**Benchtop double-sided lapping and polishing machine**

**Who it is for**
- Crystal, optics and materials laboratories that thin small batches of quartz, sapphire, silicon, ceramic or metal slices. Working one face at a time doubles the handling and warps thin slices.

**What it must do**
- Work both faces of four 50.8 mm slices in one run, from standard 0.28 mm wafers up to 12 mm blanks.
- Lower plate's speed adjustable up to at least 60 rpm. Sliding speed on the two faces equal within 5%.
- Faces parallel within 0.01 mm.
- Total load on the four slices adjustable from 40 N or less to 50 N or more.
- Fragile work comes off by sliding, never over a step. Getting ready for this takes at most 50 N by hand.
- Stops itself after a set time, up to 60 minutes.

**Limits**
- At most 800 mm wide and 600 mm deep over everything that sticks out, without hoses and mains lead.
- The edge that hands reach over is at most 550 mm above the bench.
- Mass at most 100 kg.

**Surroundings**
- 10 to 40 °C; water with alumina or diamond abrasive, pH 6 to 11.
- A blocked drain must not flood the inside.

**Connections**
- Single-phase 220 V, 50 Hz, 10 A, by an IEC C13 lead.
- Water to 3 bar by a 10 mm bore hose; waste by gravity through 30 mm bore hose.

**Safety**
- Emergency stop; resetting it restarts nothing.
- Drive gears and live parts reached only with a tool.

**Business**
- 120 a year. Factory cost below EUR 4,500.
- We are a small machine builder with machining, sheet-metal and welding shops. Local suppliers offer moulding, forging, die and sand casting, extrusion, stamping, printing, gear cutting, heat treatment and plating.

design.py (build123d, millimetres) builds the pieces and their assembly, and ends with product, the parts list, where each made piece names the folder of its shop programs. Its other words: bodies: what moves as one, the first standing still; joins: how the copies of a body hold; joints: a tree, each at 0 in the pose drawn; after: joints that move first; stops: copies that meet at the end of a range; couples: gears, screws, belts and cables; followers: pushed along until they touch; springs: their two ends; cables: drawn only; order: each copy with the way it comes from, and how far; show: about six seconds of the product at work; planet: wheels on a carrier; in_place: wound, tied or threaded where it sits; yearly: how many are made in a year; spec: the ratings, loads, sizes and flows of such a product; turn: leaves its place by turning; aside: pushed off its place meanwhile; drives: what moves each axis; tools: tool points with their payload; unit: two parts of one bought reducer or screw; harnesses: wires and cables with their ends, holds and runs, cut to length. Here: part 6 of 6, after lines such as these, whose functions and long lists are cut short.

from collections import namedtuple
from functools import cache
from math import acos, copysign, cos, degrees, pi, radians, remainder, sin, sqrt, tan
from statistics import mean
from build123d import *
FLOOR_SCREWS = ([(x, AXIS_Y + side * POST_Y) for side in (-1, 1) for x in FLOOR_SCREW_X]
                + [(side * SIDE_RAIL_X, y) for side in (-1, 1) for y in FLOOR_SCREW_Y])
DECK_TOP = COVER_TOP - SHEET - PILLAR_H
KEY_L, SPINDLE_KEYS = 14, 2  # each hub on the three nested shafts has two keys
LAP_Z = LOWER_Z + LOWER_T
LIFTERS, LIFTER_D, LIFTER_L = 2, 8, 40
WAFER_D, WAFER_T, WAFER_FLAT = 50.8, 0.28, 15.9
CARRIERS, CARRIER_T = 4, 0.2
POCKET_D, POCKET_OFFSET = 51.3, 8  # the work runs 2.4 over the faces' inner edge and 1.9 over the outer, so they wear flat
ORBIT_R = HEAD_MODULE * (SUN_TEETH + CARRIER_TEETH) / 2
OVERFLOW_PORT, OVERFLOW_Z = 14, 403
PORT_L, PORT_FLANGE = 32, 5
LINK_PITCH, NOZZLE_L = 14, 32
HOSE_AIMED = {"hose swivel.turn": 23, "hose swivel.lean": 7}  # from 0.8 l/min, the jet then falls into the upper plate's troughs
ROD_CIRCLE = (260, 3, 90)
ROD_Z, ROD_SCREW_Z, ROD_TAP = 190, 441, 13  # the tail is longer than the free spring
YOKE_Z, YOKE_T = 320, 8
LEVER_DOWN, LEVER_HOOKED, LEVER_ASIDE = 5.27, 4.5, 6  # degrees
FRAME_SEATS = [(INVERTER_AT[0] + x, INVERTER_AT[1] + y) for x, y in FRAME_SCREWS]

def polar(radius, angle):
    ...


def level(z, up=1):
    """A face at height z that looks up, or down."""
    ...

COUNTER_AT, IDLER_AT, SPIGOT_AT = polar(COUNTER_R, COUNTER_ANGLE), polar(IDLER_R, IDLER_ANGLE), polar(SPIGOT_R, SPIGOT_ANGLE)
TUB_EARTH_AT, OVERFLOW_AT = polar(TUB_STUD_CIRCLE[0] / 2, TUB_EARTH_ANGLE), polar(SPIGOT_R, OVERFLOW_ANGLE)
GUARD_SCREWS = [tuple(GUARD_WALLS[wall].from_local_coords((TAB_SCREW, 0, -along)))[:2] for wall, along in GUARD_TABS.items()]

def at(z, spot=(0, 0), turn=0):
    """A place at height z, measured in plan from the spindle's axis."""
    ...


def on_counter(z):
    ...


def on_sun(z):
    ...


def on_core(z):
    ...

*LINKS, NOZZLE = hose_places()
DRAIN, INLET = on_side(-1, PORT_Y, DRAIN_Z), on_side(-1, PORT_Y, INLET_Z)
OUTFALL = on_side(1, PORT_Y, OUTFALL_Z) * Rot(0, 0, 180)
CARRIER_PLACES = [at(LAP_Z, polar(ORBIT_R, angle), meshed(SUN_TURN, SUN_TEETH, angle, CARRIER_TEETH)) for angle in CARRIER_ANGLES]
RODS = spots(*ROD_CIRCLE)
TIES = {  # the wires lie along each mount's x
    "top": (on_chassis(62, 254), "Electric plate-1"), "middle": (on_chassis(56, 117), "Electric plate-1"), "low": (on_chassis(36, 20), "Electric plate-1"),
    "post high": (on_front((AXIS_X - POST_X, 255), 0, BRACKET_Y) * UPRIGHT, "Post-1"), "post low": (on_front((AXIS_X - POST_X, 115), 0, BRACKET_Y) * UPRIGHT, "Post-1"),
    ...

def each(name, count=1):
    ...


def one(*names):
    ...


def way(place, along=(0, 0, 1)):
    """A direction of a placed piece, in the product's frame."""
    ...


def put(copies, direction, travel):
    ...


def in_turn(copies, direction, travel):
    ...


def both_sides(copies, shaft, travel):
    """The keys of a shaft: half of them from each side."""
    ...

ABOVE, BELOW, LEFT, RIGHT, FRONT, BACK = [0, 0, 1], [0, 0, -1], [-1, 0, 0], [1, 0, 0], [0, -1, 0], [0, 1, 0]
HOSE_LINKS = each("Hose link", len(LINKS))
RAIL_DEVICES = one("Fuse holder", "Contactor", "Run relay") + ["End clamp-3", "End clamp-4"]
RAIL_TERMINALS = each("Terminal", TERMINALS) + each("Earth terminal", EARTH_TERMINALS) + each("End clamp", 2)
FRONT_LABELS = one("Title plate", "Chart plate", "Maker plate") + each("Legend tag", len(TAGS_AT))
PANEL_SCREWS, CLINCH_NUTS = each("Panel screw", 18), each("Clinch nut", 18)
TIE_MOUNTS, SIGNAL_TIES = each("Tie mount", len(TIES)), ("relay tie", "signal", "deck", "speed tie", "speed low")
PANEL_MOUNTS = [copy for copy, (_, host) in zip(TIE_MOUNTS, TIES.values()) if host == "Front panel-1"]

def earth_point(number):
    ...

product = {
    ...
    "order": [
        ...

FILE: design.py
        {"group": "guard front", "steps": [put("Guard front-1", ABOVE, 10), put("Door nut-2", BELOW, 10)]}, {"put": ["@guard front"], "path": [[0, 0, 4], [0, -28, 0], [240, 0, 0]]},
        *in_turn(each("Guard screw", len(GUARD_SCREWS)), ABOVE, 85), put("Guard door-1", RIGHT, 30), put(each("Door screw", 2), ABOVE, 15),
        put(each("Lift rod", 3), ABOVE, 200),
        # Each rod in turn is drawn up, and its tail lowered through nut, washer and free spring into its bush; the fork presses the yoke down later.
        *[{**put(f"{name}-{k + 1}", [*polar(1, ROD_CIRCLE[2] + 120 * k), 0], 30), "aside": {f"Lift rod-{k + 1}": [0, 0, YOKE_Z - ROD_Z + 1]}}
          for k in range(len(RODS)) for name in ("Lift spring", "Seat washer", "Yoke nut")],
        {"group": "gear motor", "steps": [
            put(one("Reducer case", "Reducer worm", "Reducer wheel"), ABOVE, 10), put(one("Motor case", "Motor shaft"), LEFT, 50), *in_turn(each("Motor bolt", 4), RIGHT, 17),
            {"group": "stub shaft", "steps": [put("Stub shaft-1", ABOVE, 10), put(one("Stub key", "Coupling key"), way(on_counter(0), RIGHT), 15)]},
            put("@stub shaft", ABOVE, 100), *in_turn(one("Stub washer", "Circlip 25"), BELOW, 10),
            put("Coupling hub-1", ABOVE, 30), put("Coupling set screw-1", way(on_counter(0), RIGHT), 25), put("Coupling spider-1", ABOVE, 20)]},
        put("@gear motor", BELOW, 180), *in_turn(each("Reducer bolt", 4), ABOVE, 26),
        # The pipes stand in the floor's holes and are welded from below while it lies open, before wall and base go round it.
        {"group": "tub", "steps": [put("Tub floor-1", ABOVE, 10), put(each("Standpipe", 3) + one("Drain spigot", "Overflow pipe", "Tub inner wall"), BELOW, 40),
                                   put("Tub wall-1", ABOVE, 50), put("Tub base-1", BELOW, 50), put("Tub rim-1", ABOVE, 10),
                                   put(each("Tub stud", 4) + ["Tub earth stud-1"], BELOW, 20)]},
        put("@tub", ABOVE, 190), *in_turn(each("Tub washer", 4), BELOW, 15), *in_turn(each("Tub nut", 4) + ["Earth washer-6", "Earth nut-6"], BELOW, 15),
        {"group": "lever", "steps": [put("Lever fork-1", ABOVE, 10), put("Lever clevis-1", LEFT, 20), put("Pivot bush-1", FRONT, 10), put("Pivot bush-2", BACK, 10),
                                     put("Lever arm-1", LEFT, 40), put("Clevis pin-1", ABOVE, 70), put("Clevis clip-1", LEFT, 25)]},
        put("@lever", LEFT, 330), put(each("Pivot washer", 2), RIGHT, 40), put("Pivot pin-1", FRONT, 50), put("Pivot pin-2", BACK, 50), put(each("Pivot clip", 2), LEFT, 16),
        put(each("Rod boot", 3), ABOVE, 90),
        {"group": "table", "steps": [put("Plate table-1", ABOVE, 10), put(each("Drive pin", 3), ABOVE, 20), put("Table O-ring-1", BELOW, 10), put("Slinger-1", BELOW, 20),
                                     put(each("Slinger screw", 3), BELOW, 30)]},
        put("@table", ABOVE, 130), put(each("Table washer", 6), ABOVE, 110), put(each("Table screw", 6), ABOVE, 110),
        {"group": "sun", "steps": in_turn(one("Sun gear", "Core shaft seal"), ABOVE, 15)}, put("@sun", ABOVE, 90), put("Sun set screw-1", way(on_sun(0), RIGHT), 30),
        put("Ring support-1", ABOVE, 90), put(each("Rod screw", 3), ABOVE, 70), put("Ring gear-1", ABOVE, 80), put(each("Ring screw", 6), ABOVE, 50),
        {"group": "electrics", "steps": [
            put("Electric plate-1", FRONT, 10), *in_turn(earth_point(1), FRONT, 25), put(each("Rail nut", 4), BACK, 10),
            put(each("DIN rail", 2), FRONT, 20), put(each("Rail screw", 4), FRONT, 50), *in_turn(RAIL_DEVICES + RAIL_TERMINALS, FRONT, 45),
            put(one("Live bridge", "Neutral bridge"), FRONT, 25)]},
        put("@electrics", FRONT, 60), put(each("Electric plate screw", 2), ABOVE, 15), put("Electric plate screw-3", LEFT, 15),
        *[put(copy, way(place), 15) for copy, (place, _) in zip(TIE_MOUNTS, TIES.values()) if copy not in PANEL_MOUNTS],
        put("Inverter bracket-1", FRONT, 20), put(each("Bracket washer", 2), FRONT, 20), put(each("Bracket screw", 2), FRONT, 20),
        put(one("Inverter", "Inverter display", "Inverter knob"), FRONT, 30), put(each("Inverter screw", 2), FRONT, 20),
        *in_turn(["Motor screen clamp-1", "Clamp screw-1"], RIGHT, 20),
        {"group": "floor", "steps": [put("Floor sheet-1", BELOW, 10), *in_turn(earth_point(5), ABOVE, 25)]},
        put("@floor", BELOW, 30), put(each("Floor screw", len(FLOOR_SCREWS)), BELOW, 15),
        put(each("Foot nut", 4), BELOW, 15), put(each("Foot", 4), BELOW, 30), put(each("Cover pillar", 6), ABOVE, 130),
        {"group": "cover", "steps": [
            put("Cover-1", ABOVE, 10), put("Cover collar-1", ABOVE, 20), put("Stop lug-1", LEFT, 20), put("Stop boss-1", BELOW, 20),
            put(one("Port pad", "Lifter rack"), RIGHT, 20), put("Port pad-2", LEFT, 20), put("Bulkhead pad-1", BELOW, 20), *in_turn(earth_point(3), LEFT, 25),
            put(CLINCH_NUTS[:6], BELOW, 10), put(CLINCH_NUTS[6:12], RIGHT, 10), put(CLINCH_NUTS[12:], LEFT, 10),
            put("Notice plate-1", LEFT, 10), put("Tub seal-1", ABOVE, 10),
            put("Hose bulkhead-1", ABOVE, 40), put("Fitting nut-2", BELOW, 35), put(one("Drain stub", "Inlet barb"), LEFT, 45), put(one("Drain nut", "Fitting nut"), RIGHT, 45),
            put(["Drain stub-2", "Grease bulkhead-1"], RIGHT, 45), put(["Drain nut-2", "Fitting nut-3"], LEFT, 45), put("Grease nipple-1", RIGHT, 20), put("Grease union-2", LEFT, 20)]},
        put("@cover", ABOVE, 500), put(each("Cover screw", 6), ABOVE, 20), *in_turn(["Speed screen clamp-1", "Clamp screw-2"], FRONT, 20),
        *in_turn(["Skirt screw-1", "Screw cap-1"], LEFT, 15), *in_turn(["Skirt screw-2", "Screw cap-2"], RIGHT, 15),
        put("Lever nut-1", FRONT, 30), put("Lever rod-1", LEFT, 60), put("Lever knob-1", LEFT, 20), put("Stop screw-1", ABOVE, 40), put("Brake screw-1", BACK, 15),
        # The ear clips are closed rings: they are slid on their hoses beforehand, and pinched in place
        {"put": one("Drain hose", "Overflow hose", "Supply hose", "Grease line"), "in_place": "threaded"}, {"put": each("Drain clip", 4) + each("Supply clip", 2), "in_place": "opened"},
        put("Flow regulator-1", ABOVE, 20), put(one("Valve body", "Valve plug", "Hose link"), ABOVE, 30),
        {"group": "hose", "steps": [*[put(copy, way(place), 10) for copy, place in zip(HOSE_LINKS[1:-1], LINKS[1:])], put([HOSE_LINKS[-1], "Nozzle-1"], way(LINKS[-1]), 10)]},
        put("@hose", way(LINKS[1]), 15),
        *[step for k in range(1, LIFTERS + 1)
          for step in ({"group": f"lifter {k}", "steps": in_turn([f"Plate lifter-{k}", f"Lifter knob-{k}"], ABOVE, 15)}, put(f"@lifter {k}", ABOVE, 60))],
        {"group": "front panel", "steps": [
            put("Front panel-1", FRONT, 10), put(["Panel corner-1", "Panel corner-2"], BACK, 25), put(each("Frame nut", len(FRAME_SEATS)), BACK, 10),
            *in_turn(earth_point(2) + PANEL_MOUNTS + ["Panel seal-1"], BACK, 25), put(FRONT_LABELS + ["Emergency disc-1"], FRONT, 10),
            *[put(one(f"{name} bezel", f"{name} button"), FRONT, 25) for name in ("Start", "Stop", "Emergency")], put(each("Contact block", 3), BACK, 25),
            put(one("Timer case", "Timer dial"), FRONT, 80), put("Timer clamp-1", BACK, 80), put(one("Rocker case", "Rocker"), FRONT, 30),
            put(one("Potentiometer", "Potentiometer shaft"), BACK, 25), *in_turn(one("Potentiometer nut", "Speed knob"), FRONT, 25)]},
        put("@front panel", FRONT, 90), put("Inverter frame-1", FRONT, 30), put(each("Frame screw", len(FRAME_SEATS)), FRONT, 15),
        {"group": "rear panel", "steps": [put("Rear panel-1", BACK, 10), put(["Panel corner-3", "Panel corner-4"], FRONT, 25),
                                          *in_turn(earth_point(4) + ["Panel seal-2"], FRONT, 25), put("Mains inlet-1", BACK, 30)]},
        put("@rear panel", BACK, 40), put(PANEL_SCREWS[:6], ABOVE, 15), put(PANEL_SCREWS[6:12], LEFT, 15), put(PANEL_SCREWS[12:], RIGHT, 15),
        put("Lower plate-1", ABOVE, 100), *both_sides(each("Driver key", SPINDLE_KEYS), on_core(0), 20), put("Driver-1", ABOVE, 60), put("Driver cap-1", ABOVE, 25),
        put(each("Carrier", CARRIERS), ABOVE, 80), put(each("Wafer", CARRIERS), ABOVE, 80),
        {"group": "upper plate", "steps": [put("Upper plate-1", ABOVE, 10), put(each("Drive dog", 2), ABOVE, 20), put(each("Dog screw", 4), ABOVE, 40),
                                           put(each("Knob stem", 2), ABOVE, 20), put(each("Plate knob", 2), ABOVE, 20)]},
        put("@upper plate", ABOVE, 80), *in_turn(one("Outer weight", "Inner weight"), ABOVE, 70),
    ],
    "show": [
        {"move": {"power": 24, "timer": -90, "start": 3, **HOSE_AIMED}, "seconds": 0.5},
        {"move": {"lower plate": -940, "start": 0, "speed": -120}, "seconds": 2.2, "steady": True},
        {"move": {"valve": 90, "speed": 0, **dict.fromkeys(HOSE_AIMED, 0)}, "seconds": 0.3},
        {"move": {"outer weight": 170, "inner weight": 170}, "seconds": 0.5},
        {"move": {"plate float": 100}, "seconds": 0.5},
        {"move": {"lower plate": -1250}, "seconds": 1.3, "steady": True},
        {"move": {"lever": LEVER_DOWN}, "seconds": 0.5},
        {"move": {"lever hook": LEVER_ASIDE}, "seconds": 0.2},
        {"move": {"lever": LEVER_HOOKED}, "seconds": 0.3},
    ],
    "spec": {
        "size": [None, 500, None],
        "grams": 92000,
        "volts": 220, "watts": 550, "rpm": 72, "wafer": WAFER_D, "range_c": [10, 40], "bar": 3,
        "mates": [["Carrier-1", "wafer pocket 50.8", list((CARRIER_PLACES[0] * Pos(POCKET_OFFSET, 0)).position), ABOVE], ["Hose bulkhead-1", "G1/4"]],
        "wetted": one("Tub wall", "Tub floor", "Tub inner wall", "Lower plate", "Upper plate", "Sun gear", "Ring gear", "Ring support", "Plate table", "Carrier", "Drain stub",
                      "Standpipe", "Drain spigot", "Slinger", "Rod boot", "Plate shaft", "Sun shaft", "Core shaft", "Driver", "Drive dog", "Outer weight", "Inner weight",
                      "Inlet barb", "Hose bulkhead", "Overflow pipe"),
        "meets": ["water", "alumina slurry", "diamond slurry"],
        "work": [{"drive": "lever", "by": "hand", "out": "ring lift", "travel": 16}],
        "loads": [{"joint": "lever", "newtons": 50}, {"on": "Lower plate-1", "newtons": 80, "way": BELOW, "at": list(at(LAP_Z, (ORBIT_R, 0)).position)}],
        "flows": [{"of": "water", "bar": 3, "in": list((INLET * level(PORT_L - 2)).position), "out": list((NOZZLE * level(NOZZLE_L - 2)).position),
                   "open": {"valve": 0}, "shut": {"valve": 90}, "bore": 3},
                  {"of": "water", "bar": 0, "in": list(at(DECK_TOP, SPIGOT_AT).position), "out": list((DRAIN * level(PORT_L - 2)).position), "bore": 20},
                  {"of": "water", "bar": 0, "in": list(at(DECK_TOP, OVERFLOW_AT).position), "out": list((OUTFALL * level(PORT_L - 2)).position), "bore": OVERFLOW_PORT}],
    },
}
